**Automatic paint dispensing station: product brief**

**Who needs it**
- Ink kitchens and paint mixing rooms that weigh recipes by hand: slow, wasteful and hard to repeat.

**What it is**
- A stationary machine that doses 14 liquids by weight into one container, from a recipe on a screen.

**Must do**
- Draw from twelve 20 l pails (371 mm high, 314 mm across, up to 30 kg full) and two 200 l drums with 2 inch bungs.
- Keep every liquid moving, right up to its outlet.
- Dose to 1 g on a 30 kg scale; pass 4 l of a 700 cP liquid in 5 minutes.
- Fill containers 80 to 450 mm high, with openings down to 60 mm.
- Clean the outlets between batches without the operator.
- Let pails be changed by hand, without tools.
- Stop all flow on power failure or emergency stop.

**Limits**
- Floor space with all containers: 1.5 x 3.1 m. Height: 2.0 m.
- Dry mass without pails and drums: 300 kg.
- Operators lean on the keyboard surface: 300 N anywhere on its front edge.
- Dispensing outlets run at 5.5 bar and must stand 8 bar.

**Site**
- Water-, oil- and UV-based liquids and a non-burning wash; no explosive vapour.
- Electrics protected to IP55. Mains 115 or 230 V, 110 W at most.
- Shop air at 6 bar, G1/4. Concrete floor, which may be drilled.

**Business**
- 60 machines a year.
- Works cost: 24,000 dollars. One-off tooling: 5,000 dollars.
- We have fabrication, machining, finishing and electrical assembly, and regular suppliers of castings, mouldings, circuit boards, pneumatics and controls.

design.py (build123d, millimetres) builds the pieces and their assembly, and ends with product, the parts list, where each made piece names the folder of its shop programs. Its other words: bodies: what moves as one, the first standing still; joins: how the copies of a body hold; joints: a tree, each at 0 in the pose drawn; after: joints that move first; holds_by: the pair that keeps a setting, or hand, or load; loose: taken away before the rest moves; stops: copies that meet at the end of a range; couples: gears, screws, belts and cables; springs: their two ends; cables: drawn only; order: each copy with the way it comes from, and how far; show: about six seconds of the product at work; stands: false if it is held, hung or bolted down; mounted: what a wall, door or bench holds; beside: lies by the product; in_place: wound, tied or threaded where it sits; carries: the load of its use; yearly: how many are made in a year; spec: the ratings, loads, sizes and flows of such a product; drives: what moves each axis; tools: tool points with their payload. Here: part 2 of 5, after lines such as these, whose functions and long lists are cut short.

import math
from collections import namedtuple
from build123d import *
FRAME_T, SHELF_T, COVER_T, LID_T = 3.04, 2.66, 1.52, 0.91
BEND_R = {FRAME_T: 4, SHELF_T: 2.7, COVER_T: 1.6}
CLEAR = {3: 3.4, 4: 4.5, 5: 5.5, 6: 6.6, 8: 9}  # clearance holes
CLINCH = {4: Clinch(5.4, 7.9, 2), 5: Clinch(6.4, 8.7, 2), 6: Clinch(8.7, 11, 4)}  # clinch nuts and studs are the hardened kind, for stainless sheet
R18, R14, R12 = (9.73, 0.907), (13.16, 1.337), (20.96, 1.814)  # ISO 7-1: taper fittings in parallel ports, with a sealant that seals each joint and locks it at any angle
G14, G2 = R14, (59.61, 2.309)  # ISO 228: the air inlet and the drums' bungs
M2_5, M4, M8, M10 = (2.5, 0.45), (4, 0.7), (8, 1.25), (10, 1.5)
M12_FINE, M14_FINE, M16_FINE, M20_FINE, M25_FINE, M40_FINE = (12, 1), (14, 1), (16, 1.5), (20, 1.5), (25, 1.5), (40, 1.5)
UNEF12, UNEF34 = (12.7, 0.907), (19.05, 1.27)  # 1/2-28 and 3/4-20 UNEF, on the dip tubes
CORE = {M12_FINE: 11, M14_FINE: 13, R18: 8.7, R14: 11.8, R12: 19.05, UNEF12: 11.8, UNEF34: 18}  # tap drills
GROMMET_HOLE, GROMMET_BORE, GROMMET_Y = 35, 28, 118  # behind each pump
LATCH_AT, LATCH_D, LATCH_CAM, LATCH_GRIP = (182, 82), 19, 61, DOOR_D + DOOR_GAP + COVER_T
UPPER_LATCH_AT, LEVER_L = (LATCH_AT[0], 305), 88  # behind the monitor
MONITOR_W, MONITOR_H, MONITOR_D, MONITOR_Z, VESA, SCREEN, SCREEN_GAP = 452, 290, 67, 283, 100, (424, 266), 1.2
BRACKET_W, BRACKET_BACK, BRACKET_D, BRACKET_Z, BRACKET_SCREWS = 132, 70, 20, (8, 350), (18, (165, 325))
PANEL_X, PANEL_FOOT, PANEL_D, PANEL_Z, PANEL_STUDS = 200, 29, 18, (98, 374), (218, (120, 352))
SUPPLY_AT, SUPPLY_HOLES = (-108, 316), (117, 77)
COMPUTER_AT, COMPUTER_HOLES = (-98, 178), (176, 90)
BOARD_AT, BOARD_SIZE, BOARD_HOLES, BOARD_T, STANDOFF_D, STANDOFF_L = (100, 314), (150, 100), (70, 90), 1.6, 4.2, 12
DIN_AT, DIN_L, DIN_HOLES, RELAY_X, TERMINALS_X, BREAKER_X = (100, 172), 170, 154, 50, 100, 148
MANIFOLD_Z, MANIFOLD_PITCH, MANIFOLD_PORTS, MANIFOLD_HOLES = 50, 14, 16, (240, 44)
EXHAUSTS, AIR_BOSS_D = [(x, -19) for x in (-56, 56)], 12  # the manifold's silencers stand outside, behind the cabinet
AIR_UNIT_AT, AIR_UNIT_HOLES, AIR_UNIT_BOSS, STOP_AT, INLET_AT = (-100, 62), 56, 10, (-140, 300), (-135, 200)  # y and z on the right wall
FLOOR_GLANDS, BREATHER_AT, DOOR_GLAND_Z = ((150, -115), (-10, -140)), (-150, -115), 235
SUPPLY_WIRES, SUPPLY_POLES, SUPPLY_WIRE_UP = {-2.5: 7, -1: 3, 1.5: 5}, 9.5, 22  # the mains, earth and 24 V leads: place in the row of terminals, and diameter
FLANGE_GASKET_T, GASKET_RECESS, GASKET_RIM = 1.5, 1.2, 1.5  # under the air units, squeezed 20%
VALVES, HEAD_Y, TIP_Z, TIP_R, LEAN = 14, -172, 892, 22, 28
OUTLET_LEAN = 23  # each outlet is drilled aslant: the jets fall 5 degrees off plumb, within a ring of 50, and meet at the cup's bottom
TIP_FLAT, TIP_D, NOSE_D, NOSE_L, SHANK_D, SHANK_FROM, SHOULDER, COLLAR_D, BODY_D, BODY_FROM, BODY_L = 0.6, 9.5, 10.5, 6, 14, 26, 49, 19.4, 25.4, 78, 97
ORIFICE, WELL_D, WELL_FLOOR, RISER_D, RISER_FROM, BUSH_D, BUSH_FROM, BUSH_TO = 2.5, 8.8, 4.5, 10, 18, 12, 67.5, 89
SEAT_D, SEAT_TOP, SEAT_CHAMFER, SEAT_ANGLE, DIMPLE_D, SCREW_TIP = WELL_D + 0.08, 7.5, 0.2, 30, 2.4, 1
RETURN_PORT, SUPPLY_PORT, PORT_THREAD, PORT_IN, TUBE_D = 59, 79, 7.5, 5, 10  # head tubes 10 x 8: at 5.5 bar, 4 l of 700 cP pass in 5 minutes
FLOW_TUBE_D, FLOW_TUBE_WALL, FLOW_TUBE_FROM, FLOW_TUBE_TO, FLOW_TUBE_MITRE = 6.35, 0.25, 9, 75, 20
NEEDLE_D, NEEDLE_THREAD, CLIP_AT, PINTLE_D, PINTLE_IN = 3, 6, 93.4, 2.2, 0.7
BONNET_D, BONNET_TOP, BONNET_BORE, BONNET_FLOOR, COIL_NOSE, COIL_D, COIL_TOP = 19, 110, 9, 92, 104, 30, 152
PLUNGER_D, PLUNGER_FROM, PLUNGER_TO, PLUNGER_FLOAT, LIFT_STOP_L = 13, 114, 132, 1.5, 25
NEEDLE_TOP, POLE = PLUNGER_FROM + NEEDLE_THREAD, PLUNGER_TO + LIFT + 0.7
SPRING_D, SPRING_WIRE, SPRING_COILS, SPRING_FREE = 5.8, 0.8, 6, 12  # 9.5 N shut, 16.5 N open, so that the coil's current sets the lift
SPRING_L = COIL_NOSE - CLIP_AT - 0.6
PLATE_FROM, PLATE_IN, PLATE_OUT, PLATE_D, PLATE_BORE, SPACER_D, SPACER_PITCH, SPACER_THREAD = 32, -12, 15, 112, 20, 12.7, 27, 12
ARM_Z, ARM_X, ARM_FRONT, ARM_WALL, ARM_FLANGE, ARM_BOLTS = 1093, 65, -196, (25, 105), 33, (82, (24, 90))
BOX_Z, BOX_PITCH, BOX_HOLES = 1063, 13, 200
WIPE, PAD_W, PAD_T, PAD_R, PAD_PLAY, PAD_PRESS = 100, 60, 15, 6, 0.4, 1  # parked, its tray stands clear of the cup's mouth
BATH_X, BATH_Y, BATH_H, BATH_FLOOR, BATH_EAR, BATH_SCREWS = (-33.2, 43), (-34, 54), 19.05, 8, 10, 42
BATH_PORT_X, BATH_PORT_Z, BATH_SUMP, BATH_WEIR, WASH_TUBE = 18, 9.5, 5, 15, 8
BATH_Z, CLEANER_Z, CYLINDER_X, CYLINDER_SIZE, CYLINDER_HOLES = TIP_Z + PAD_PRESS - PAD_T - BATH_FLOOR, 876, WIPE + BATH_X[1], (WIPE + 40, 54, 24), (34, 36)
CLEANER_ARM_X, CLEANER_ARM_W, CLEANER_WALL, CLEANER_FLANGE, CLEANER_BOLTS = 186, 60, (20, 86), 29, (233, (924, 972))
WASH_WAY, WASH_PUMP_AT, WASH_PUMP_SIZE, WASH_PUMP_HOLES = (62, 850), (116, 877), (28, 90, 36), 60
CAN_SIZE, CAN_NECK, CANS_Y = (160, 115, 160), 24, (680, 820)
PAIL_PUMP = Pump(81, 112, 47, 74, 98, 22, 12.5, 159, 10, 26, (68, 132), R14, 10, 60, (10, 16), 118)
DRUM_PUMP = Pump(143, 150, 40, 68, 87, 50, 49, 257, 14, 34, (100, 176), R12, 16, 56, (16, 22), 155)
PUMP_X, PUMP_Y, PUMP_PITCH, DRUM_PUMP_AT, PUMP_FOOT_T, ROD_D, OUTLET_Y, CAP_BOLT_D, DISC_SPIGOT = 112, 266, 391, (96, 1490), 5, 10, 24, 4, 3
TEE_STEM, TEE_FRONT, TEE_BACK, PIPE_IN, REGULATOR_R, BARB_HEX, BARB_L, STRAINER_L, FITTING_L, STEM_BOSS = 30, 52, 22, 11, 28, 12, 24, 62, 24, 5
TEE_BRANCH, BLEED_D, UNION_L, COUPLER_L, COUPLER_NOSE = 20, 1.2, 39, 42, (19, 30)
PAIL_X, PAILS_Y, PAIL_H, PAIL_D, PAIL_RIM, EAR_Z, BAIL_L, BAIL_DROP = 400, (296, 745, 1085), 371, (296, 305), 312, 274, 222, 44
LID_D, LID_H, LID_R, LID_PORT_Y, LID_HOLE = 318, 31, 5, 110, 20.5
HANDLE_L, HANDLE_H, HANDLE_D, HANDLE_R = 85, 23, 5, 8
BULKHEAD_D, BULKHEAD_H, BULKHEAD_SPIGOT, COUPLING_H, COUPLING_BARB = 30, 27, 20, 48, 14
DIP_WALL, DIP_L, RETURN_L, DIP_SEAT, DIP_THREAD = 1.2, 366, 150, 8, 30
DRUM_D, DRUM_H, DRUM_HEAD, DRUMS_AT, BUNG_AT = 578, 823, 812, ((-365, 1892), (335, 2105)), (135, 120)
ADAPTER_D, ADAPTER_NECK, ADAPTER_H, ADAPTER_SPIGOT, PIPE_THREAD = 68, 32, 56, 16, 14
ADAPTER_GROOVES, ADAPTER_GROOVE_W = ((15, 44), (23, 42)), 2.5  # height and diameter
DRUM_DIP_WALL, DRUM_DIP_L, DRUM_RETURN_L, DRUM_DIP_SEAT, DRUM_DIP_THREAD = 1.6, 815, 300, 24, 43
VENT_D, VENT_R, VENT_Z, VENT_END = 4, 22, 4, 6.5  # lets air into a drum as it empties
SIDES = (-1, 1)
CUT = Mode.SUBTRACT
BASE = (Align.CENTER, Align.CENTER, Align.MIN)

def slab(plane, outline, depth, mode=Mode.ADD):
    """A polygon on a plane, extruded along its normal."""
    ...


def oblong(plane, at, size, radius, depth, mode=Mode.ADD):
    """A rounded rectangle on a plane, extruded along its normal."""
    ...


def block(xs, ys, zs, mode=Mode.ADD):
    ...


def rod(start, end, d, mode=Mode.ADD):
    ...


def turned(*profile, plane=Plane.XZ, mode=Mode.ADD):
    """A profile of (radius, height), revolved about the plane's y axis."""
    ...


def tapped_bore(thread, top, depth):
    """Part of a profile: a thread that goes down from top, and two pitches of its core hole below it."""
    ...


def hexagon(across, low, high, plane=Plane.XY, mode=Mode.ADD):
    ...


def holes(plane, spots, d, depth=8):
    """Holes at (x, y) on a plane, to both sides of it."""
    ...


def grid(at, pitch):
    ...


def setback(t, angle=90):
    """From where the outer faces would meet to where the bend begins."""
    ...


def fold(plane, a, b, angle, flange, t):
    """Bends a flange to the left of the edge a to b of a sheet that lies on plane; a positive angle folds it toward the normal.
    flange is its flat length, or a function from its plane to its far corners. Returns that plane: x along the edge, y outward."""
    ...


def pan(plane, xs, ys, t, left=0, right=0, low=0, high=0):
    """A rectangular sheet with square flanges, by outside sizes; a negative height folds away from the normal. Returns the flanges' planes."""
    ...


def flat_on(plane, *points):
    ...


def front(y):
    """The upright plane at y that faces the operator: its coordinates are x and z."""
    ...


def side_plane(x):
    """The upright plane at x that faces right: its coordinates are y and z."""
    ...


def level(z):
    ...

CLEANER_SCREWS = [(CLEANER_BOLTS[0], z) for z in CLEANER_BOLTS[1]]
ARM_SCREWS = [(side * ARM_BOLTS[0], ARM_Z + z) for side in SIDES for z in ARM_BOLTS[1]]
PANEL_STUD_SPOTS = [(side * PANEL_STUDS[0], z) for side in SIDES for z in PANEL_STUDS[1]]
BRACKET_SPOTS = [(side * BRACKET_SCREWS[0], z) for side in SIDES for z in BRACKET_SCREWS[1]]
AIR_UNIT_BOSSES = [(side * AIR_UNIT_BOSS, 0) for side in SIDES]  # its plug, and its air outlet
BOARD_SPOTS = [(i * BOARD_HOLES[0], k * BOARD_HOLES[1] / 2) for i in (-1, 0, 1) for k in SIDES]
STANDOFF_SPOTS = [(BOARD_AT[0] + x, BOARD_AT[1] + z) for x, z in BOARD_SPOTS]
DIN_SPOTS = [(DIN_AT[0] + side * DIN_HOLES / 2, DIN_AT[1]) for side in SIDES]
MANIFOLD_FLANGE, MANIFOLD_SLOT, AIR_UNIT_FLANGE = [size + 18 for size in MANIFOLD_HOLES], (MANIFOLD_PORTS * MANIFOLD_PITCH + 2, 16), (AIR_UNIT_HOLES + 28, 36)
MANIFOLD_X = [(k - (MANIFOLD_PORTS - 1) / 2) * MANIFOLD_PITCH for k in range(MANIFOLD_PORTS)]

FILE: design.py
def make_latch_barrel():
    with BuildPart() as barrel:
        rod((0, 0, -12), (0, 0, 0), LATCH_D)
        block((-LATCH_D, LATCH_D), (-LATCH_D / 2 + 1.5, LATCH_D / 2 - 1.5), (-12, 0), Mode.INTERSECT)
        turned((0, 0), (14, 0), (14, 12), (12, 14), (0, 14))
        rod((0, 0, -12), (0, 0, 14), 12.1, CUT)
    return barrel.part


def make_latch_knob():
    with BuildPart() as knob:
        turned((0, -LATCH_GRIP), (6, -LATCH_GRIP), (6, 14.2), (10, 14.2), (10, 24), (18, 27), (18, 36), (13, 42), (0, 44))
        with Locations((0, 0, 24)), PolarLocations(20.5, 8):  # finger flutes
            Cylinder(4, 20, align=BASE, mode=CUT)
        block((-1, 1), (-4, 4), (30, 44), CUT)  # keyway: the door opens only with its key
    return knob.part


def make_latch_lever():  # its end stands clear of the monitor, shut or open
    with BuildPart() as lever:
        rod((0, 0, -LATCH_GRIP), (0, 0, 14.2), 12)
        with BuildSketch(level(14.2)):
            with Locations(Rot(0, 0, -45) * Pos(LEVER_L / 2 - 5, 0)):
                SlotOverall(LEVER_L + 10, 20)
        extrude(amount=4)
    return lever.part


def make_latch_cam():  # bears behind the cabinet's lip; its sloping wings draw the door onto the gasket
    face = [(y, -LATCH_GRIP - drop) for y, drop in ((-18, 5.5), (-6, 0), (6, 0), (18, 5.5))]
    with BuildPart() as cam:
        slab(side_plane(-9), face + [(y, z - 3) for y, z in face[::-1]], LATCH_CAM + 9)
        hexagon(10, -LATCH_GRIP - 7, -LATCH_GRIP - 3)
    return cam.part


def make_monitor_bracket():
    t, s = COVER_T, setback(COVER_T)
    with BuildPart() as bracket:
        for web in pan(front(0), (-BRACKET_BACK / 2, BRACKET_BACK / 2), BRACKET_Z, t, left=BRACKET_D - s, right=BRACKET_D - s):
            fold(web, (0, BRACKET_D - 2 * s), (BRACKET_Z[1] - BRACKET_Z[0], BRACKET_D - 2 * s), -90, (BRACKET_W - BRACKET_BACK) / 2 + t - s, t)
        holes(front(0), BRACKET_SPOTS, CLINCH[5].hole)
        holes(front(0), [(0, DOOR_GLAND_Z)], 44)
        holes(front(-BRACKET_D), grid((0, MONITOR_Z), (VESA, VESA)), CLEAR[4])  # VESA 100
    return bracket.part


def make_monitor():
    with BuildPart() as monitor:
        for z, shrink in ((0, (8, 56)), (MONITOR_D - 30, (0, 0))):
            with BuildSketch(level(z)):
                RectangleRounded(MONITOR_W - shrink[0], MONITOR_H - shrink[1], 12)
        loft()
        oblong(level(MONITOR_D - 30), (0, 0), (MONITOR_W, MONITOR_H), 12, 30)
        fillet(monitor.edges().group_by(Axis.Z)[-1], 3)
        oblong(level(4), (0, 0), (MONITOR_W - 20, MONITOR_H - 64), 8, MONITOR_D - 14, CUT)
        for spot in grid((0, 0), (VESA, VESA)):
            rod((*spot, 0), (*spot, 12), 12)
        holes(Plane.XY, grid((0, 0), (VESA, VESA)), 4, 10)
        oblong(Plane.XY, (0, DOOR_GLAND_Z - MONITOR_Z), (56, 24), 3, 2.5, CUT)  # socket bay, with the lead's plug
        oblong(level(-8), (0, DOOR_GLAND_Z - MONITOR_Z), (20, 11), 2, 10.5)
        oblong(level(MONITOR_D - 5), (0, 0), SCREEN, 0.5, 5, CUT)
    return monitor.part


def make_monitor_screen():
    with BuildPart() as screen:
        oblong(level(MONITOR_D - 5), (0, 0), [size - 2 * SCREEN_GAP for size in SCREEN], 0.5, 3)
    return screen.part


def make_mounting_panel():
    t, s = SHELF_T, setback(SHELF_T)
    with BuildPart() as panel:
        for web in pan(front(t), (-PANEL_X, PANEL_X), PANEL_Z, t, left=s - PANEL_D, right=s - PANEL_D):
            fold(web, (0, PANEL_D - 2 * s), (PANEL_Z[1] - PANEL_Z[0], PANEL_D - 2 * s), 90, PANEL_FOOT + t - s, t)
        holes(front(PANEL_D), PANEL_STUD_SPOTS, CLEAR[6])
        holes(front(0), grid(SUPPLY_AT, SUPPLY_HOLES), CLEAR[3])
        holes(front(0), STANDOFF_SPOTS, STANDOFF_D)
        holes(front(0), grid(COMPUTER_AT, COMPUTER_HOLES) + DIN_SPOTS, CLINCH[4].hole)
    return panel.part


def make_controller_board():
    with BuildPart() as board:
        oblong(Plane.XY, (0, 0), BOARD_SIZE, 2, BOARD_T)
        holes(Plane.XY, BOARD_SPOTS, 3.2)
    return board.part


def make_power_supply():
    with BuildPart() as supply:
        Box(159, 97, 30, align=BASE)
        block((62.5, 79.5), (-48.5, 48.5), (18, 30), CUT)
        with Locations((71, 0, 18)), GridLocations(0, SUPPLY_POLES, 1, 7):  # terminals: L, N, earth, two minus, two plus
            Cylinder(3, 3, align=BASE)
        with Locations((-8, 0, 30)), GridLocations(10, 0, 12, 1):  # vents
            Box(4, 76, 3, mode=CUT)
        holes(Plane.XY, grid((0, 0), SUPPLY_HOLES), 3, 4)
    return supply.part


def make_terminal_cover():
    """Clips over the supply's terminals, so that no finger reaches the mains."""
    with BuildPart() as cover:
        block((62.5, 81), (-48.5, 48.5), (18, 30))
        block((62.5, 79.5), (-47, 47), (18, 28.5), CUT)
        with BuildSketch(side_plane(79)):
            for pole, d in SUPPLY_WIRES.items():
                SlotCenterPoint((SUPPLY_POLES * pole, 18), (SUPPLY_POLES * pole, SUPPLY_WIRE_UP), d + 0.4)
        extrude(amount=2, mode=CUT)
    return cover.part


def make_computer():
    with BuildPart() as computer:
        oblong(Plane.XY, (0, 0), (COMPUTER_HOLES[0] + 12, COMPUTER_HOLES[1] + 16), 3, 2)
        oblong(Plane.XY, (0, 0), (160, 116), 4, 54)
        with Locations((0, 0, 54)), GridLocations(10, 0, 15, 1):  # cooling fins
            Box(6, 116, 20, mode=CUT)
        with Locations((80, 0, 28)), GridLocations(0, 20, 1, 4):  # plugs: scale, controller, monitor, supply
            Box(16, 17, 12)
        holes(Plane.XY, grid((0, 0), COMPUTER_HOLES), CLEAR[4])
    return computer.part


def make_din_rail():  # EN 60715, 35 x 7.5
    half = [(13.5, 0), (13.5, 6.5), (17.5, 6.5), (17.5, 7.5), (12.5, 7.5), (12.5, 1)]
    with BuildPart() as rail:
        slab(side_plane(-DIN_L / 2), half + [(-y, z) for y, z in half[::-1]], DIN_L)
        holes(Plane.XY, [(side * DIN_HOLES / 2, 0) for side in SIDES], CLEAR[4])
    return rail.part


def make_din_unit(width, height, depth, poles):
    """A module that clips on the rail, with a row of terminals above and below its nose."""
    y, step = height / 2, 0.62 * depth
    with BuildPart() as unit:
        slab(side_plane(-width / 2), [(-y, 4), (y, 4), (y, step), (22, step), (22, depth), (-22, depth), (-22, step), (-y, step)], width)
        block((-width, width), (-17.5, 17.5), (6.5, 7.5), CUT)
        block((-width, width), (-16, 16), (4, 6.5), CUT)
        with Locations((0, 0, step)), GridLocations(width / poles, height / 2 + 22, poles, 2):
            Cylinder(2, 4, mode=CUT)
    return unit.part


def shrunk(size, by):
    return [length - 2 * by for length in size]


def make_manifold_gasket():
    with BuildPart() as gasket:
        oblong(Plane.XY, (0, 0), shrunk(MANIFOLD_FLANGE, GASKET_RIM + 0.5), 2, FLANGE_GASKET_T)
        oblong(Plane.XY, (0, 0), MANIFOLD_SLOT, 4, FLANGE_GASKET_T, CUT)
        holes(Plane.XY, EXHAUSTS, AIR_BOSS_D + 1)
        holes(Plane.XY, grid((0, 0), MANIFOLD_HOLES), CLEAR[5])
    return gasket.part


def make_air_unit_gasket():
    with BuildPart() as gasket:
        oblong(Plane.XY, (0, 0), shrunk(AIR_UNIT_FLANGE, GASKET_RIM + 0.5), 2, FLANGE_GASKET_T)
        holes(Plane.XY, AIR_UNIT_BOSSES, AIR_BOSS_D + 1)
        holes(Plane.XY, [(side * AIR_UNIT_HOLES / 2, 0) for side in SIDES], CLEAR[5])
    return gasket.part


def make_solenoid_manifold():
    with BuildPart() as manifold:
        oblong(Plane.XY, (0, 0), MANIFOLD_FLANGE, 3, 26)
        oblong(Plane.XY, (0, 0), shrunk(MANIFOLD_FLANGE, GASKET_RIM), 2, GASKET_RECESS, CUT)
        for x in MANIFOLD_X:
            block((x - 6, x + 6), (-27, 27), (26, 66))  # a valve, with its regulator's knob
            rod((x, -12, 66), (x, -12, 78), 10)
            rod((x, 0, -8), (x, 0, GASKET_RECESS), 11)
            rod((x, 0, -8), (x, 0, 14), 6, CUT)
        rod((MANIFOLD_X[0], 0, 14), (MANIFOLD_FLANGE[0] / 2, 0, 14), 8, CUT)
        for spot in EXHAUSTS:  # a silencer, on the valves' common exhaust
            rod((*spot, -24), (*spot, GASKET_RECESS), AIR_BOSS_D)
            rod((*spot, -24), (*spot, 14), 8, CUT)
        rod((MANIFOLD_X[0], EXHAUSTS[0][1], 14), (MANIFOLD_X[-1], EXHAUSTS[0][1], 14), 9, CUT)
        holes(Plane.XY, grid((0, 0), MANIFOLD_HOLES), 5, 12)
    return manifold.part


def make_air_unit():
    """Filter, regulator, gauge, dump valve and pressure switch in one. It hangs outside the right wall, where it is read, set, drained and vented;
    only its plug and its air outlet pass through.."""
    end = AIR_UNIT_FLANGE[0] / 2
    with BuildPart() as unit:
        oblong(Plane.XY, (0, 0), AIR_UNIT_FLANGE, 4, 42)
        oblong(Plane.XY, (0, 0), shrunk(AIR_UNIT_FLANGE, GASKET_RIM), 2, GASKET_RECESS, CUT)
        rod((16, -46, 22), (16, -18, 22), 32)  # bowl
        rod((16, -56, 22), (16, -46, 22), 9)  # its drain cock
        rod((-25, -44, 22), (-25, -18, 22), 16)  # the dump valve's silencer
        rod((16, 18, 22), (16, 44, 22), 28)  # knob
        block((-38, -12), (18, 46), (8, 36))  # coil and switch
        rod((16, 0, 42), (16, 0, 54), 34)  # gauge
        for spot in AIR_UNIT_BOSSES:
            rod((*spot, -14), (*spot, GASKET_RECESS), AIR_BOSS_D)
        rod((end, 0, 22), (end - 12, 0, 22), G14[0], CUT)  # G1/4 air inlet
        rod((end, 0, 22), (AIR_UNIT_BOSS, 0, 22), 7, CUT)
        rod((AIR_UNIT_BOSS, 0, -14), (AIR_UNIT_BOSS, 0, 27), 8, CUT)
        holes(Plane.XY, [(side * AIR_UNIT_HOLES / 2, 0) for side in SIDES], 5, 12)
    return unit.part


def make_stop_body():  # for a 22.3 panel hole
    with BuildPart() as body:
        turned((0, -13), (11, -13), (11, 0), (14.75, 0), (14.75, 10), (13.75, 11), (9.2, 11), (9.2, 4), (0, 4))
    return body.part


def make_stop_head():
    with BuildPart() as head:
        turned((0, 10), (9, 10), (9, 20), (20, 20), (20, 30), (17, 36), (11, 39), (0, 39))
    return head.part


def make_stop_contacts():
    with BuildPart() as contacts:
        oblong(level(-19), (0, 0), (29.5, 29.5), 2, 19 - COVER_T)
        block((-10, 10), (-19, 19), (-47, -19))
        rod((0, 0, -13), (0, 0, 0), 22, CUT)
    return contacts.part


def make_mains_inlet():
    with BuildPart() as inlet:
        turned((0, -20), (7, -20), (7, -12), (10, -12), (10, 0), (14, 0), (14, 3), (12, 3), (12, 18), (9.5, 18), (9.5, 4), (0, 4))
        with Locations((0, 0, 4)), PolarLocations(5, 3):
            Cylinder(1, 11, align=BASE)
    return inlet.part


def make_gland(thread):
    """Gland, seal and nut are split, and close round a lead whose plug has passed the bare hole.."""
    r = thread[0] / 2
    with BuildPart() as gland:
        turned((0, -9), (r - 0.7, -9), (r, -8.3), (r, 0), (r + 2.5, 0), (r + 2.5, 20), (r - 2, 26), (0, 26))
        hexagon(2 * r + 7, 0, 6)
        hexagon(2 * r + 7, 8, 17)
        rod((0, 0, -9), (0, 0, 26), 10, CUT)
    return gland.part


def make_breather():  # lets the sealed cabinet breathe as it warms and cools
    with BuildPart() as breather:
        turned((0, -9), (9.3, -9), (10, -8.3), (10, 0), (11.5, 0), (11.5, 14), (10, 16), (0, 16))
        hexagon(24, 0, 6)
        rod((0, 0, -9), (0, 0, 13), 14, CUT)
        rod((-12, 0, 10), (12, 0, 10), 5, CUT)
    return breather.part


def make_ring_terminal():
    with BuildPart() as terminal:
        oblong(Plane.XY, (3.5, 0), (17, 10), 4.9, 1)
        rod((10, 0, 2.5), (20, 0, 2.5), 4.6)
        holes(Plane.XY, [(0, 0)], 5.3)
    return terminal.part


# ---------------------------------------------------------------- valve head

SET_SCREW_AT = (PLATE_FROM + SHOULDER) / 2
TIP_SLOPE, CONE_RUN = math.tan(math.radians(OUTLET_LEAN)), 1 / math.tan(math.radians(SEAT_ANGLE))
JET = Vector(0, 0, -1).rotate(Axis.Y, -OUTLET_LEAN)  # the outlet runs from the middle of the well's floor, square to the tip's cone
OUTLET_L = (WELL_FLOOR + TIP_FLAT / 2 * TIP_SLOPE) * -JET.Z
MOUTH = Vector(0, 0, WELL_FLOOR) + JET * OUTLET_L
SEAT = SEAT_TOP - SEAT_CHAMFER * CONE_RUN  # where the seat's cone meets its bore
NEEDLE_FROM = SEAT - PINTLE_IN - 0.3


def on_cone(along, out):
    """Radius and height in the head of a point so far along a valve's axis and so far outside it."""
    lean = math.radians(LEAN)
    return TIP_R + along * math.sin(lean) + out * math.cos(lean), along * math.cos(lean) - out * math.sin(lean)


VALVE_SEATS = [Rot(0, 0, -90 + (k + 0.5) * 360 / VALVES) * Pos(TIP_R, 0, 0) * Rot(0, LEAN, 0) for k in range(VALVES)]
PLATE_TOP, PLATE_UNDER = on_cone(SHOULDER, PLATE_IN)[1], on_cone(PLATE_FROM, PLATE_IN)[1]
SPACER_L = ARM_Z - TIP_Z - PLATE_TOP
SPACER_SPOTS = grid((0, 0), (SPACER_PITCH, SPACER_PITCH))

# Outer profiles, from the lower end: (radius, height)
BODY_PROFILE = [(TIP_FLAT / 2, 0), (TIP_D / 2, (TIP_D - TIP_FLAT) / 2 * TIP_SLOPE), (NOSE_D / 2, NOSE_L), (SHANK_D / 2 - 0.02, SHANK_FROM), (SHANK_D / 2 - 0.02, SHOULDER), (COLLAR_D / 2, SHOULDER),
                (BODY_D / 2, BODY_FROM), (BODY_D / 2, BODY_L)]
BONNET_PROFILE = [(6.3, BUSH_TO), (7, BUSH_TO + 0.7), (7, BODY_L - 2), (6.3, BODY_L - 2), (6.3, BODY_L), (BONNET_D / 2, BODY_L), (BONNET_D / 2, BONNET_TOP)]
RIM_Z = [on_cone(PLATE_FROM, PLATE_OUT)[1] + (PLATE_D / 2 - on_cone(PLATE_FROM, PLATE_OUT)[0]) / math.tan(math.radians(LEAN)),
         PLATE_TOP - (PLATE_D / 2 - on_cone(SHOULDER, PLATE_IN)[0]) * math.tan(math.radians(LEAN))]  # a round land between the plate's cones, for the chuck
PLATE_PROFILE = [on_cone(PLATE_FROM, PLATE_OUT), *[(PLATE_D / 2, z) for z in RIM_Z], on_cone(SHOULDER, PLATE_IN)]
NEEDLE_POINT = [(PINTLE_D / 2 - 0.3, NEEDLE_FROM), (PINTLE_D / 2, SEAT - PINTLE_IN), *[(d / 2, SEAT + (d - ORIFICE) / 2 * CONE_RUN) for d in (PINTLE_D, NEEDLE_D)]]
NEEDLE_END = [(NEEDLE_D / 2, PLUNGER_FROM), (M2_5[0] / 2, PLUNGER_FROM), (M2_5[0] / 2, NEEDLE_TOP - 0.3), (M2_5[0] / 2 - 0.3, NEEDLE_TOP)]
PORT_FACES = {z: COLLAR_D / 2 + (BODY_D - COLLAR_D) / 2 * min(1, (z - SHOULDER) / (BODY_FROM - SHOULDER)) for z in (SUPPLY_PORT, RETURN_PORT)}  # the body's radius at each port
BODY_RELIEF, BONNET_THREAD, WEEP_AT, WEEP_D = BUSH_TO - 0.5, 7.5, 99, 2
CLIP_GROOVE, NEEDLE_RELIEF = ((CLIP_AT - 0.1, CLIP_AT + 0.6), 2.3), ((PLUNGER_FROM, PLUNGER_FROM + 1.6), 1.9)  # heights and diameter; the clip is DIN 6799 2.3
GUIDE_BORE, FLOW_TUBE_SEAT, SEAT_LEAD, BUSH_WAY = NEEDLE_D + 0.1, FLOW_TUBE_D - 0.08, (0.3, 0.6), 4
BUSH_R, BUSH_LEAD, BUSH_GROOVE, BUSH_CHAMBER = BUSH_D / 2 + 0.02, 0.8, (4.25, 4.15), (5.5, 82)
SEAL_CORD, SEAL_D, SEAL_H, RING_BORE, RING_ROOT, RING_GROOVE = 1.5, 5.6, 1.9, 9.5, 9.6, (85, 87)  # the needle's O-ring is squeezed 13%, the bush's 20%


def make_valve_body():
    slope = 1 / math.tan(math.radians(59))  # of a drill's point
    with BuildPart() as body:
        turned((0, 0), *BODY_PROFILE, (M14_FINE[0] / 2, BODY_L), (M14_FINE[0] / 2, BODY_RELIEF), (CORE[M14_FINE] / 2, BODY_RELIEF), (BUSH_D / 2, BODY_RELIEF - BUSH_LEAD), (BUSH_D / 2, BUSH_FROM),
               (RISER_D / 2, BUSH_FROM), (RISER_D / 2, RISER_FROM), (WELL_D / 2, RISER_FROM - (RISER_D - WELL_D) / 2 * slope), (WELL_D / 2, WELL_FLOOR), (0, WELL_FLOOR))
        rod(MOUTH + JET, MOUTH - JET * (OUTLET_L + 1), ORIFICE, CUT)
        for z in PORT_FACES:
            rod((0, 0, z), (BODY_D, 0, z), R18[0], CUT)
        with Locations(Pos(SHANK_D / 2 - 0.02, 0, SET_SCREW_AT) * Rot(0, -90, 0)):  # a dimple for the set screw's point turns the outlet the right way
            Cone(DIMPLE_D / 2, 0, DIMPLE_D / 2, align=BASE, mode=CUT)
    return body.part

def make_valve_seat():
    """A soft ring, on which the paint's pressure and the needle both bear downward; the riser's taper leads it in, and when worn it is hooked out."""
    with BuildPart() as seat:
        turned((ORIFICE / 2, WELL_FLOOR), (SEAT_D / 2, WELL_FLOOR), (SEAT_D / 2, SEAT_TOP), (ORIFICE / 2 + SEAT_CHAMFER, SEAT_TOP), (ORIFICE / 2, SEAT))
    return seat.part


def make_valve_bush():
    """Parts supply from return, carries the flow tube, and guides and seals the needle. It is shut in between the body's shoulder and the bonnet."""
    grip, guide = FLOW_TUBE_SEAT / 2, GUIDE_BORE / 2
    groove = lambda r, low, high: [(BUSH_R, low), (r, low), (r, high), (BUSH_R, high)]
    with BuildPart() as bush:
        turned((grip, BUSH_FROM + SEAT_LEAD[1]), (grip + SEAT_LEAD[0], BUSH_FROM), (BUSH_R - 0.4, BUSH_FROM), (BUSH_R, BUSH_FROM + 0.4),
               *groove(BUSH_GROOVE[0], *[SUPPLY_PORT + side * BUSH_GROOVE[1] / 2 for side in SIDES]), *groove(RING_ROOT / 2, *RING_GROOVE), (BUSH_R, BUSH_TO),
               (SEAL_D / 2, BUSH_TO), (SEAL_D / 2, BUSH_TO - SEAL_H), (guide, BUSH_TO - SEAL_H), (guide, BUSH_CHAMBER[1]), (BUSH_CHAMBER[0] / 2, BUSH_CHAMBER[1]),
               (BUSH_CHAMBER[0] / 2, FLOW_TUBE_TO), (grip, FLOW_TUBE_TO))
        rod((-BUSH_D, 0, SUPPLY_PORT), (BUSH_D, 0, SUPPLY_PORT), BUSH_WAY, CUT)
    return bush.part


def make_flow_tube():
    """Its mitred foot stands 0.3 over the seat: neither can leave its place, and the way back stays open."""
    with BuildPart() as tube:
        with BuildSketch():
            Circle(FLOW_TUBE_D / 2)
            Circle(FLOW_TUBE_D / 2 - FLOW_TUBE_WALL, mode=CUT)
        extrude(amount=FLOW_TUBE_TO)
        split(bisect_by=Plane((0, 0, FLOW_TUBE_FROM), z_dir=(-math.tan(math.radians(FLOW_TUBE_MITRE)), 0, 1)))
    return tube.part


def make_valve_needle():
    """Its M2.5 end is screwed into the plunger up to its shoulder, with thread lock."""
    with BuildPart() as needle:
        turned((0, NEEDLE_FROM), *NEEDLE_POINT, *NEEDLE_END, (0, NEEDLE_TOP))
        for (low, high), d in (CLIP_GROOVE, NEEDLE_RELIEF):
            turned((d / 2, low), (NEEDLE_D, low), (NEEDLE_D, high), (d / 2, high), mode=CUT)
    return needle.part


def make_valve_bonnet():
    with BuildPart() as bonnet:
        turned(*BONNET_PROFILE, *tapped_bore(M12_FINE, BONNET_TOP, BONNET_THREAD), (BONNET_BORE / 2, BONNET_TOP - BONNET_THREAD - 2 * M12_FINE[1]), (BONNET_BORE / 2, BONNET_FLOOR),
               (NEEDLE_D / 2 + 0.15, BONNET_FLOOR), (NEEDLE_D / 2 + 0.15, BUSH_TO))
        rod((0, 0, WEEP_AT), (BODY_D, 0, WEEP_AT), WEEP_D, CUT)  # weep hole; it also takes a pin spanner
    return bonnet.part


def make_valve_spring():
    with BuildPart() as spring:
        with BuildSketch():
            Circle(SPRING_D / 2)
            Circle(SPRING_D / 2 - SPRING_WIRE, mode=CUT)
        extrude(amount=SPRING_L)
    return spring.part


def make_valve_coil():
    with BuildPart() as coil:
        turned((1.65, COIL_NOSE), (5.4, COIL_NOSE), (6, COIL_NOSE + 0.6), (6, BONNET_TOP), (COIL_D / 2, BONNET_TOP), (COIL_D / 2, COIL_TOP - 1), (COIL_D / 2 - 1, COIL_TOP), (2, COIL_TOP),
               (2, POLE), (PLUNGER_D / 2 + 0.05, POLE), (PLUNGER_D / 2 + 0.05, PLUNGER_FROM - PLUNGER_FLOAT), (1.65, PLUNGER_FROM - PLUNGER_FLOAT))
        rod((-COIL_D / 2 - 2, 0, COIL_TOP - 12), (-COIL_D / 2 + 1, 0, COIL_TOP - 12), 6)  # the lead leaves here
    return coil.part


def make_valve_plunger():
    with BuildPart() as plunger:
        turned((M2_5[0] / 2, PLUNGER_FROM), (PLUNGER_D / 2, PLUNGER_FROM), (PLUNGER_D / 2, PLUNGER_TO), (0, PLUNGER_TO), (0, NEEDLE_TOP + 2), (M2_5[0] / 2, NEEDLE_TOP + 2))
        hexagon(2, PLUNGER_TO - 3, PLUNGER_TO, mode=CUT)  # a key holds it here, through the lift stop's hole, while the needle is tightened
    return plunger.part


def make_head_plate():
    with BuildPart() as plate:
        turned((PLATE_BORE / 2, PLATE_UNDER), on_cone(PLATE_FROM, PLATE_IN), *PLATE_PROFILE, (PLATE_BORE / 2, PLATE_TOP))
        with Locations(*[seat * Pos(0, 0, SET_SCREW_AT) for seat in VALVE_SEATS]):
            Cylinder(SHANK_D / 2, SHOULDER - PLATE_FROM + 4, mode=CUT)
            Cylinder(2, PLATE_OUT + 1, rotation=(0, 90, 0), align=BASE, mode=CUT)
        holes(level(PLATE_TOP), SPACER_SPOTS, CLEAR[6], PLATE_TOP)
    return plate.part


def make_head_spacer():
    with BuildPart() as spacer:
        Cylinder(SPACER_D / 2, SPACER_L, align=BASE)
        for z in (0, SPACER_L):
            holes(level(z), [(0, 0)], 6, SPACER_THREAD)
            holes(level(z), [(0, 0)], 5, SPACER_THREAD + 4)
    return spacer.part


BRACKET_REAR = -SHELF_T - setback(SHELF_T)  # where the floors of the head's and the cleaner's bracket end


def wall_with_flange(side, x, nose, heights, flange):
    """Folds a tapered wall up from a bracket's floor, and from its rear edge a flange outward, which lies on the back plate."""
    t, s = SHELF_T, setback(SHELF_T)
    top = [(x, nose, heights[0]), (x, BRACKET_REAR, heights[1])]
    wall = fold(Plane.XY, *[(x - side * s, nose), (x - side * s, BRACKET_REAR)][::-side], 90, lambda plane: flat_on(plane, *top[::side]), t)
    fold(wall, *flat_on(wall, (x, BRACKET_REAR, s + 4), top[1])[::side], -90, flange - BEND_R[t], t)


def make_head_bracket():
    x = ARM_X - setback(SHELF_T)
    with BuildPart() as bracket:
        block((-x, x), (ARM_FRONT, BRACKET_REAR), (0, SHELF_T))
        for side in SIDES:
            wall_with_flange(side, side * ARM_X, ARM_FRONT, ARM_WALL, ARM_FLANGE)
        holes(Plane.XY, [(x, HEAD_Y + y) for x, y in SPACER_SPOTS], CLEAR[6])
        holes(front(0), [(x, z - ARM_Z) for x, z in ARM_SCREWS], CLEAR[8])
    return bracket.part


BOX_SOCKETS_X = [(k - 7.5) * BOX_PITCH for k in range(16)]


def make_distribution_box():
    with BuildPart() as box:
        oblong(Plane.XY, (0, 0), (BOX_HOLES + 24, 34), 4, 20)
        for x in BOX_SOCKETS_X:
            rod((x, -6, 20), (x, -6, 38), 9)  # an M8 plug in its socket
        rod((BOX_HOLES / 2 + 12, 0, 11), (BOX_HOLES / 2 + 22, 0, 11), 15)
        holes(Plane.XY, [(side * BOX_HOLES / 2, 0) for side in SIDES], 4, 10)
    return box.part


CYLINDER_SPOTS = grid((CLEANER_ARM_X, HEAD_Y), CYLINDER_HOLES)
PAD_SCREWS, BATH_EAR_T = [(BATH_X[1] - BATH_EAR / 2, side * BATH_SCREWS / 2) for side in SIDES], CLEANER_Z + 1 - BATH_Z
BATH_POCKETS = {"pad's pocket": ((0, 0), (PAD_W + PAD_PLAY,) * 2, PAD_R, BATH_FLOOR), "feed channel": ((-BATH_PORT_X, 4), (10, 50), 4, BATH_SUMP),
                "weir": ((12, 32), (24, 14), 4, BATH_WEIR), "gutter": ((12, 38), (36, 10), 4, BATH_SUMP)}  # middle, size, corner radius, floor
BATH_PORTS = {-BATH_PORT_X: 28, BATH_PORT_X: 13}  # feed and drain: x, and how deep they are drilled


def make_cleaner_cylinder():
    length, width, height = CYLINDER_SIZE
    with BuildPart() as cylinder:
        block((0, length), (-width / 2, width / 2), (0, height))
        for side in SIDES:
            rod((0, side * 12, 9), (length - 6, side * 12, 9), 8.1, CUT)
        for x in (14, length - 10):
            rod((x, width / 2, 9), (x, width / 2 + 12, 9), 10)  # air port with its throttle
            rod((x, 12, 9), (x, width / 2 + 12, 9), 3, CUT)
        for x in (28, length - 26):
            block((x - 8, x + 8), (width / 2, width / 2 + 4), (16, 22))  # reed switch
        holes(level(height), [(x - CYLINDER_X, y - HEAD_Y) for x, y in CYLINDER_SPOTS], 4, 9)
    return cylinder.part


def make_cleaner_rods():
    length, width, height = CYLINDER_SIZE
    with BuildPart() as rods:
        block((-BATH_EAR, 0), (-width / 2, width / 2), (1, height - 1))
        for side in SIDES:
            rod((0, side * 12, 9), (length - 8, side * 12, 9), 8)
        holes(level(1), [(x - BATH_X[1], y) for x, y in PAD_SCREWS], 4, 9)
    return rods.part


def make_cleaner_bracket():
    x0, x1, nose = CLEANER_ARM_X - CLEANER_ARM_W / 2, CLEANER_ARM_X + CLEANER_ARM_W / 2, HEAD_Y - 30
    with BuildPart() as bracket:
        block((x0, x1 - setback(SHELF_T)), (nose, BRACKET_REAR), (0, SHELF_T))
        wall_with_flange(1, x1, nose, CLEANER_WALL, CLEANER_FLANGE)
        holes(Plane.XY, CYLINDER_SPOTS, CLEAR[4])
        with BuildSketch(front(0)):  # slots set how hard the pad wipes
            with Locations(*[(x, z - CLEANER_Z - CYLINDER_SIZE[2]) for x, z in CLEANER_SCREWS]):
                SlotCenterToCenter(4, CLEAR[6], rotation=90)
        extrude(amount=2 * SHELF_T + 1, mode=CUT)
    return bracket.part


def make_pad_tray():
    """A tight bath. After each wipe, wash liquid comes in under the pad, rises through it and takes the paint over a weir to the drain; the pad stands wet between batches."""
    with BuildPart() as tray:
        block(BATH_X, BATH_Y, (0, BATH_H))
        block((BATH_X[1] - BATH_EAR, BATH_X[1]), BATH_Y, (BATH_EAR_T, BATH_H), CUT)
        for middle, size, radius, floor in BATH_POCKETS.values():
            oblong(level(floor), middle, size, radius, BATH_H, CUT)
        for x, depth in BATH_PORTS.items():
            holes(front(BATH_Y[1]), [(x, BATH_PORT_Z)], CORE[R18], depth)
            holes(front(BATH_Y[1]), [(x, BATH_PORT_Z)], R18[0], PORT_THREAD)
        holes(Plane.XY, PAD_SCREWS, CLEAR[4], BATH_EAR_T)
    return tray.part


def make_cleaner_pad():
    """Open-cell foam; it sits in its pocket, and is lifted out by hand from under the hood."""
    with BuildPart() as pad:
        oblong(Plane.XY, (0, 0), (PAD_W, PAD_W), PAD_R, PAD_T)
    return pad.part


WASH_PUMP_PORTS = {"in": ((14, -32, -12), (1, 0, 0)), "out": ((0, -15, -36), (0, 0, -1)), "air": ((4, 45, -12), (0, 1, 0)), "air on": ((4, 45, -26), (0, 1, 0))}


def make_wash_pump():
    """It lies in the air line that draws the pad home, and gives one shot each time; its piston and check valves are left out."""
    width, height, depth = WASH_PUMP_SIZE
    with BuildPart() as pump:
        oblong(level(-depth), (0, 0), (width, height), 3, depth)
        for place, way in WASH_PUMP_PORTS.values():
            rod(place, Vector(place) + Vector(way) * 6, 12)
        holes(Plane.XY, [(0, side * WASH_PUMP_HOLES / 2) for side in SIDES], 4, 8)
    return pump.part


def make_wash_can():  # stands on the floor under the lower deck
    width, depth, height = CAN_SIZE
    with BuildPart() as can:
        oblong(Plane.XY, (0, 0), (width, depth), 20, height)
        rod((0, 0, height), (0, 0, height + CAN_NECK), 46)  # cap
        oblong(level(1.5), (0, 0), (width - 3, depth - 3), 18.5, height - 3, CUT)
        rod((0, 0, height - 2), (0, 0, height + CAN_NECK - 2), 38, CUT)
        holes(level(height + CAN_NECK), [(0, 0)], WASH_TUBE + 1, 3)  # the tube's way, which also vents it
    return can.part


# ---------------------------------------------------------------- pumps and pipework

def rod_plane(pump):
    """Profiles on it are revolved about the pump's rod."""
    return Plane((0, 0, pump.axis), x_dir=(0, 1, 0), z_dir=(0, 0, -1))


def seats(pump):
    """Heights of the joints under and above a fluid cap, and how high a ball's centre stands over its seat."""
    return pump.inlet + pump.pipe / 2 + 1, pump.outlet - pump.pipe / 2 - 2, math.sqrt((pump.bore / 2 + 1.5) ** 2 - (pump.bore / 2) ** 2) - 0.3


def cap_bolts(pump):
    """y and z of the eight bolts that draw a fluid cap onto the body."""
    return [(spot.position.X, pump.axis + spot.position.Y) for spot in PolarLocations(pump.flange / 2 - 5, 8, 22.5).local_locations]


def make_pump_body(pump):
    r, face, z = pump.flange / 2, pump.plane + 1, pump.axis
    floor = pump.plane - pump.stroke / 2 - 6
    half = [(0, floor), (r - 12, floor), (r - 12, face), (r, face), (r, face - 9), (r - 7, face - 9), (r - 9, floor - 4), (0.55 * r, floor - 10)]
    with BuildPart() as body:
        turned(*half, *[(radius, -x) for radius, x in half[::-1]], plane=rod_plane(pump))
        block((-22, 22), (10 - r, r - 14), (z - 0.62 * r, z + 0.62 * r))
        rod((-face, 0, z), (face, 0, z), ROD_D + 0.1, CUT)
        for side in SIDES:
            holes(side_plane(side * face), cap_bolts(pump), CAP_BOLT_D, 9)
        oblong(front(10 - r), (0, z), (42, 1.4 * r), 6, 10)  # air valve
        rod((0, 4 - r, z - 0.78 * r), (0, 4 - r, z + 0.78 * r), 24)
        for x, up in grid((0, z), (29, 1.1 * r)):
            rod((x, -r, up), (x, -r - 4, up), 9)
        rod((0, -r, z - 0.6 * r), (0, -r - 36, z - 0.6 * r), 14)  # muffler
        rod((0, r - 14, z + 16), (0, r + 6, z + 16), 13)  # push-in air inlet
        rod((0, 4 - r, z + 16), (0, r + 6, z + 16), 6, CUT)  # air passages
        rod((0, 4 - r, z - 0.65 * r), (0, 4 - r, z + 0.6 * r), 12, CUT)
        rod((0, 4 - r, z - 0.6 * r), (0, -r - 36, z - 0.6 * r), 7, CUT)
        for side in SIDES:
            rod((0, 4 - r, z + side * 8), (side * (floor + 2), -14, z + side * 8), 4, CUT)
    return body.part


def make_pump_casing(pump):
    """Both fluid caps under the outlet manifold. Of its three ports, the rear one delivers to the head, the outer one bleeds into the return tee, and the inner one is plugged."""
    r, face, z, top = pump.flange / 2, pump.plane + 1, pump.axis, pump.outlet
    low, high, rise = seats(pump)
    floor, boss = pump.plane + pump.stroke / 2 + 5, pump.disc / 2 + 1
    with BuildPart() as casing:
        turned((0, face), (r, face), (r, face + 7), (r - 10, face + 7), (r - 11, floor + 2), (boss + 4, pump.riser), (boss, pump.end), (0, pump.end), plane=rod_plane(pump))
        for y, up in cap_bolts(pump):
            hexagon(7, 7, 11, Plane((face, y, up), z_dir=(1, 0, 0)))
            rod((face - 9, y, up), (face, y, up), CAP_BOLT_D)
        for angle in (0, 45, 135, 180, 225, 315):
            rib = Plane((0, 0, z), x_dir=Plane.XY.y_dir.rotate(Axis.X, angle), z_dir=-Plane.XY.z_dir.rotate(Axis.X, angle))
            slab(rib.offset(-1.5), [(boss - 2, face + 6), (r - 2, face + 6), (r - 2, face + 9), (boss - 2, pump.end - 8)], 3)
        rod((pump.riser, 0, low), (pump.riser, 0, top + pump.pipe / 2), pump.pipe)
        for pad, thick in ((low, 6), (high - 6, 11)):
            oblong(level(pad), (pump.riser, 0), (pump.pipe + 2, pump.pipe + 24), 8, thick)
        for y in SIDES:
            hexagon(8, 5, 9, Plane((pump.riser, y * (pump.pipe / 2 + 6), high)))
        rod((0, 0, top), (pump.end + STEM_BOSS, 0, top), pump.pipe - 3)
        rod((pump.end + STEM_BOSS, 0, top), (pump.end + STEM_BOSS - PIPE_IN - 1, 0, top), pump.port[0], CUT)
        rod((pump.end - DISC_SPIGOT, 0, z), (pump.end, 0, z), pump.disc - 8, CUT)
        turned((0, face), (r - 12, face), (r - 12, floor), (12, floor), (12, pump.riser), (0, pump.riser), plane=rod_plane(pump), mode=CUT)  # chamber and passages
        rod((pump.riser, 0, low), (pump.riser, 0, high), pump.bore, CUT)
        rod((0, 0, top), (pump.end, 0, top), pump.bore - 1, CUT)
        for cage in ((low, low + pump.bore + 5), (high, top + 2)):
            rod(*[(pump.riser, 0, height) for height in cage], pump.bore + 7, CUT)
        with Locations((pump.riser, 0, high + rise)):  # the outlet ball, on its seat
            Sphere(pump.bore / 2 + 1.5)
        mirror(about=Plane.YZ)
        rod((0, pump.bore / 2, top), (0, OUTLET_Y, top), pump.pipe - 5)
        rod((0, 0, top), (0, OUTLET_Y, top), pump.bore - 2, CUT)
        rod((0, OUTLET_Y - PIPE_IN - 1, top), (0, OUTLET_Y, top), pump.port[0], CUT)
    return casing.part


def make_pump_inlet(pump):
    low, _, rise = seats(pump)
    with BuildPart() as manifold:
        rod((-pump.riser, 0, pump.duct), (pump.riser, 0, pump.duct), pump.pipe - 4)
        rod((-pump.end, 0, pump.inlet), (-pump.riser, 0, pump.inlet), pump.pipe - 1)
        for side in SIDES:
            x = side * pump.feet[0] / 2
            rod((side * pump.riser, 0, pump.duct - pump.pipe / 2 + 1), (side * pump.riser, 0, low), pump.pipe)
            oblong(level(low - 5), (side * pump.riser, 0), (pump.pipe + 2, pump.pipe + 24), 8, 5)
            oblong(Plane.XY, (x, 0), (20, pump.feet[1] + 20), 8, PUMP_FOOT_T)
            slab(side_plane(x - 3), [(-pump.feet[1] / 2 + 12, 1), (pump.feet[1] / 2 - 12, 1), (10, pump.duct + 4), (-10, pump.duct + 4)], 6)
        rod((-pump.riser, 0, pump.duct), (pump.riser, 0, pump.duct), pump.bore - 1, CUT)
        rod((-pump.end, 0, pump.inlet), (-pump.riser, 0, pump.inlet), pump.bore - 2, CUT)
        rod((-pump.end, 0, pump.inlet), (-pump.end + PIPE_IN + 1, 0, pump.inlet), pump.port[0], CUT)
        for side in SIDES:
            rod((side * pump.riser, 0, pump.duct - pump.bore / 2), (side * pump.riser, 0, low), pump.bore, CUT)
        with Locations(*[(side * pump.riser, 0, low + rise) for side in SIDES]):  # the inlet balls, on their seats
            Sphere(pump.bore / 2 + 1.5)
        holes(Plane.XY, grid((0, 0), pump.feet), CLEAR[6])
    return manifold.part


def make_pump_rod(pump):
    """The rod with its two diaphragms between their plates; their rolling rims are left out."""
    r, plate, rim, x = ROD_D / 2, 0.21 * pump.flange, pump.flange / 2 - 12.1, pump.plane
    half = [(r, x - 4), (plate, x - 4), (plate, x - 1), (rim, x - 1), (rim, x + 1), (plate, x + 1), (plate, x + 4), (7, x + 4), (7, x + 8), (0, x + 8)]
    with BuildPart() as shaft:
        turned(*half, *[(radius, -along) for radius, along in half[::-1]], plane=rod_plane(pump))
    return shaft.part


def make_pump_disc(pump):
    r, x = pump.disc / 2, pump.end
    with BuildPart() as disc:
        turned((0, x), (r - 6, x), (r - 6, x - DISC_SPIGOT), (r - 4.5, x - DISC_SPIGOT), (r - 4, x - DISC_SPIGOT + 0.5), (r - 4, x), (r, x), (r, x + 1.5), (r - 1, x + 2.5), (0, x + 2.5), plane=rod_plane(pump))
    return disc.part


def make_pump_plug(pump):
    with BuildPart() as plug:
        shank(pump.port[0], PIPE_IN - 1)
        hexagon(round(pump.port[0] / 2), -5, 0, mode=CUT)
    return plug.part


def make_bleed_nipple(pump):
    """Carries the tee on the pump's end port. Its orifice lets the air out as the pump primes, and passes 2 ml/s of paint at full pressure.."""
    r, length = pump.port[0] / 2, TEE_STEM - STEM_BOSS - TEE_BRANCH
    with BuildPart() as nipple:
        turned((BLEED_D / 2, -PIPE_IN), (r - 0.8, -PIPE_IN), (r, 0.8 - PIPE_IN), (r, length + PIPE_IN - 0.8), (r - 0.8, length + PIPE_IN), (r - 3, length + PIPE_IN), (r - 3, 9), (BLEED_D / 2, 9))
        hexagon(round(2 * r) + 3, 0.5, length - 0.5)
        rod((0, 0, 0), (0, 0, length), BLEED_D, CUT)
    return nipple.part


def make_return_tee(pump):
    """The run leads the returning liquid to its hose; the branch, along x, sits on the bleed nipple."""
    with BuildPart() as tee:
        rod((0, -TEE_FRONT, 0), (0, TEE_BACK, 0), 27)
        hexagon(29, TEE_FRONT - 24, TEE_FRONT - 4, Plane.XZ)
        rod((0, TEE_BACK - 7, 0), (0, TEE_BACK, 0), 30)
        rod((0, 0, 0), (TEE_BRANCH, 0, 0), round(pump.port[0]) + 5)
        rod((0, -TEE_FRONT, 0), (0, TEE_BACK, 0), 11, CUT)
        rod((0, 0, 0), (TEE_BRANCH, 0, 0), 8, CUT)
        rod((0, -TEE_FRONT, 0), (0, PIPE_IN + 1 - TEE_FRONT, 0), pump.port[0], CUT)
        rod((0, TEE_BACK - PIPE_IN - 1, 0), (0, TEE_BACK, 0), R12[0], CUT)
        rod((TEE_BRANCH - PIPE_IN - 1, 0, 0), (TEE_BRANCH, 0, 0), pump.port[0], CUT)
    return tee.part


def nipple_length(pump):
    return pump.back - TEE_BACK - REGULATOR_R + 2 * PIPE_IN


def make_pipe_nipple(pump):
    r, length = R12[0] / 2, nipple_length(pump)
    with BuildPart() as nipple:
        turned((7.8, 0), (r - 1, 0), (r, 1), (r, length - 1), (r - 1, length), (7.8, length))
    return nipple.part


def make_back_pressure_valve():
    """Its inlet runs across it, with a port on either side, and its outlet faces forward; poppet and spring are left out."""
    with BuildPart() as valve:
        turned((0, -17), (21, -17), (23, -14), (23, 30), (32, 36), (32, 48), (24, 60), (22.5, 116), (20.5, 118), (0, 118))
        with Locations((0, 0, 48)), PolarLocations(28, 6):  # the bonnet's screws
            Cylinder(3.5, 9, align=BASE)
        rod((-REGULATOR_R, 0, 0), (REGULATOR_R, 0, 0), 29)
        rod((0, -REGULATOR_R, 0), (0, REGULATOR_R, 0), 30)
        rod((-REGULATOR_R, 0, 0), (REGULATOR_R, 0, 0), 12, CUT)
        rod((0, -REGULATOR_R, 0), (0, 0, 0), 10, CUT)
        rod((0, -REGULATOR_R, 0), (0, PIPE_IN + 1 - REGULATOR_R, 0), R12[0], CUT)
        for side in SIDES:
            rod((side * REGULATOR_R, 0, 0), (side * (REGULATOR_R - PIPE_IN - 1), 0, 0), R12[0], CUT)
        rod((0, 0, 34), (0, 0, 110), 36, CUT)  # spring chamber
    return valve.part


def make_port_plug():
    with BuildPart() as plug:
        shank(R12[0], PIPE_IN - 1)
        hexagon(14, 0, 6)
    return plug.part


def make_tube_fitting(thread, inside, tube):
    """A round push-in fitting, driven by a key in its bore."""
    r, outside, neck = thread[0] / 2, max(tube + 7, round(thread[0]) + 1) / 2, 2.5
    with BuildPart() as fitting:
        turned((0, -inside), (r - 0.5, -inside), (r, 0.5 - inside), (r, neck), (outside, neck), (outside, FITTING_L - 3), (tube / 2 + 1, FITTING_L - 3), (tube / 2 + 1, FITTING_L - 1.5),
               (tube / 2 + 3, FITTING_L - 1.5), (tube / 2 + 3, FITTING_L), (0, FITTING_L))
        hexagon(6 if thread is R18 else 8, -inside, 6, mode=CUT)
        rod((0, 0, 6), (0, 0, FITTING_L), tube, CUT)
    return fitting.part


def make_strainer(pump):
    r = pump.port[0] / 2
    with BuildPart() as strainer:
        turned((4, -PIPE_IN), (r - 0.8, -PIPE_IN), (r, 0.8 - PIPE_IN), (r, 2), (10, 2), (10, 40), (8.5, 44), (8.5, STRAINER_L), (TUBE_D / 2, STRAINER_L), (TUBE_D / 2, 46), (4, 46), (4, 38), (8, 36), (8, 8), (4, 6))
        hexagon(24 if pump is DRUM_PUMP else 21, 0.5, 5.5)
        rod((0, 0, 0), (0, 0, 6), 8, CUT)
    return strainer.part


def ferrule(pump, foot, length):
    """Part of a profile: the sleeve that is crimped on a hose, and the tail inside it."""
    tail, sleeve, tip = pump.hose[0] / 2, pump.hose[1] / 2, foot + length
    return [(sleeve + 1.2, foot - 3), (sleeve + 1.2, tip - 3), (sleeve, tip - 3), (sleeve, foot), (tail, foot), (tail, tip), (tail - 1.5, tip)]


def make_hose_barb(pump):
    r, bore = pump.port[0] / 2, pump.hose[0] / 2 - 1.5
    with BuildPart() as barb:
        turned((bore, -PIPE_IN), (r, -PIPE_IN), (r, BARB_HEX - 3), *ferrule(pump, BARB_HEX, BARB_L))
        hexagon(round(2 * r) + 6, 0, BARB_HEX - 3)
        rod((0, 0, 0), (0, 0, BARB_HEX), 2 * bore, CUT)
    return barb.part


def make_suction_union():
    """Its tail swivels in the ribbed nut; drawn as one."""
    pump, core = PAIL_PUMP, 13
    r, bore = pump.port[0] / 2, pump.hose[0] / 2 - 1.5
    ribs = [point for z, rim in ((1, 18), (12, 18), (23, 15)) for point in ((core, z), (rim - 1, z), (rim, z + 1), (rim, z + 5), (rim - 1, z + 6), (core, z + 6))]
    with BuildPart() as union:
        turned((bore, -PIPE_IN), (r, -PIPE_IN), (r, 1), *ribs[1:], (core - 1, UNION_L - 3), *ferrule(pump, UNION_L, BARB_L))
    return union.part


def make_grommet(t):
    r, bore, lip = GROMMET_HOLE / 2, GROMMET_BORE / 2, GROMMET_HOLE / 2 + 2.5
    with BuildPart() as grommet:
        turned((bore, 2), (lip - 1, 2), (lip, 0), (r, 0), (r, -t), (lip, -t), (lip - 1, -t - 2), (bore, -t - 2))
    return grommet.part


# ---------------------------------------------------------------- containers, lids and hoses

LID_TOP = PAIL_H + LID_T
HOSE_FOOT = LID_TOP + BULKHEAD_H + COUPLING_H  # where a hose ends on its lid coupling
BUNG_TOP = DRUM_HEAD + 6
BULKHEAD_PROFILE = [(9, -BULKHEAD_SPIGOT), (10, 1 - BULKHEAD_SPIGOT), (10, -2.5), (8.9, -2.5), (8.9, 0), (BULKHEAD_D / 2, 0), (BULKHEAD_D / 2, BULKHEAD_H - 1.5), (BULKHEAD_D / 2 - 1.5, BULKHEAD_H)]
ADAPTER_PROFILE = [(G2[0] / 2 - 1.6, -ADAPTER_SPIGOT), (G2[0] / 2, 1.6 - ADAPTER_SPIGOT), (G2[0] / 2, -4.15), (G2[0] / 2 - 1.7, -4.15), (G2[0] / 2 - 1.7, 0), (ADAPTER_D / 2, 0), (ADAPTER_D / 2, 8),
                   (ADAPTER_D / 2 - 9, 14), (ADAPTER_D / 2 - 11, 26), (ADAPTER_NECK / 2, 34), (ADAPTER_NECK / 2, ADAPTER_H - 1), (ADAPTER_NECK / 2 - 1, ADAPTER_H)]


def make_pail():
    low, high, rim = PAIL_D[0] / 2, PAIL_D[1] / 2, PAIL_RIM / 2
    with BuildPart() as pail:
        turned((0, 5), (low - 3, 5), (low - 3, 0), (low, 0), (high, 322), (rim + 1, 327), (high, 334), (high, PAIL_H - 6), (rim - 3, PAIL_H - 6), (rim - 3, PAIL_H),
               (high - 1, PAIL_H), (high - 1, 322), (low - 1, 6), (0, 6))
        for side in SIDES:
            rod((side * (high - 1.2), 0, EAR_Z), (side * (high + 4), 0, EAR_Z), 16)
            rod((side * (high + 0.5), 0, EAR_Z), (side * (high + 4), 0, EAR_Z), 4, CUT)
    return pail.part


def make_pail_bail():
    ear, x = PAIL_D[1] / 2 + 0.5, PAIL_D[1] / 2 + 14
    with BuildPart() as bail:
        with BuildLine() as wire:
            for side in SIDES:
                FilletPolyline((side * ear, 0), (side * x, 0), (side * x, x - BAIL_L), radius=5)
            ThreePointArc((-x, x - BAIL_L), (0, -BAIL_L), (x, x - BAIL_L))
        with BuildSketch(side_plane(-ear)):
            Circle(2)
        sweep(path=wire.wire())
    return bail.part


def make_lid():
    r = LID_D / 2
    with BuildPart() as lid:
        with BuildSketch(Plane.XZ) as section:
            Polygon((0, 0), (r - LID_T, 0), (r - LID_T, LID_T - LID_H), (r, LID_T - LID_H), (r, LID_T), (0, LID_T), align=None)
            fillet(section.vertices().sort_by_distance((r - LID_T, 0, 0))[0], LID_R)
            fillet(section.vertices().sort_by_distance((r, LID_T, 0))[0], LID_R + LID_T)
        revolve(axis=Axis.Z)
        holes(Plane.XY, [(0, side * LID_PORT_Y) for side in SIDES], LID_HOLE)
    return lid.part


def make_lid_handle():
    with BuildPart() as handle:
        with BuildLine(Plane.XZ) as wire:
            FilletPolyline((-HANDLE_L / 2, 0), (-HANDLE_L / 2, HANDLE_H), (HANDLE_L / 2, HANDLE_H), (HANDLE_L / 2, 0), radius=HANDLE_R)
        with BuildSketch():
            with Locations((-HANDLE_L / 2, 0)):
                Circle(HANDLE_D / 2)
        sweep(path=wire.wire())
    return handle.part


def tube_socket(thread, seat, foot):
    """Part of a profile, from above: the tapped hole for a tube whose end stands at seat."""
    (d, pitch), core = thread, CORE[thread]
    return [(core / 2, seat + 1.5 * pitch), (d / 2, seat + 1.5 * pitch), (d / 2, foot)]


def make_lid_bulkhead():
    with BuildPart() as bulkhead:
        turned(*BULKHEAD_PROFILE, *tapped_bore(R14, BULKHEAD_H, PIPE_THREAD)[:3], *tube_socket(UNEF12, DIP_SEAT, -BULKHEAD_SPIGOT))
    return bulkhead.part


def make_drum_adapter():
    port = tapped_bore(R12, ADAPTER_H, PIPE_THREAD)
    with BuildPart() as adapter:  # screws into a 2 inch bung
        turned(*ADAPTER_PROFILE, *port, (CORE[UNEF34] / 2, port[-1][1]), *tube_socket(UNEF34, DRUM_DIP_SEAT, -ADAPTER_SPIGOT))
        for z, d in ADAPTER_GROOVES:
            turned((d / 2, z), (ADAPTER_D, z), (ADAPTER_D, z + ADAPTER_GROOVE_W), (d / 2, z + ADAPTER_GROOVE_W), mode=CUT)
        rod((0, VENT_R, -ADAPTER_SPIGOT), (0, VENT_R, VENT_END), VENT_D, CUT)
        rod((0, VENT_R, VENT_Z), (0, ADAPTER_D, VENT_Z), VENT_D - 1, CUT)
    return adapter.part


def make_coupler_plug():
    r, (nose, top) = R12[0] / 2, COUPLER_NOSE
    with BuildPart() as plug:
        turned((0, -PIPE_IN), (r, -PIPE_IN), (r, 4), (nose / 2, 4), (nose / 2, 14), (nose / 2 - 1.5, 15.5), (nose / 2 - 1.5, 17), (nose / 2, 18.5), (nose / 2, top - 1), (nose / 2 - 1, top), (0, top))
        hexagon(24, 0, 8)
        rod((0, 0, -PIPE_IN), (0, 0, top), 12, CUT)
    return plug.part


def make_coupler_socket():
    """Swivels on its plug; with its sleeve drawn back it comes off, and both halves shut. Its balls and poppets are left out."""
    nose, top = COUPLER_NOSE
    with BuildPart() as socket:
        turned((DRUM_PUMP.hose[0] / 2 - 1.5, top), (nose / 2, top), (nose / 2, 9), (15, 9), (16, 10), (16, 17), (14.5, 19), (14.5, 24), (16, 26), (16, 33), (13.5, 35), (13.5, COUPLER_L - 3),
               *ferrule(DRUM_PUMP, COUPLER_L, BARB_L))
    return socket.part


def make_dip_tube(thread, wall, length):
    """Hangs from z = 0 by its thread, which is taped."""
    with BuildPart() as tube:
        with BuildSketch():
            Circle(thread[0] / 2)
            Circle(thread[0] / 2 - wall, mode=CUT)
        extrude(amount=-length)
    return tube.part
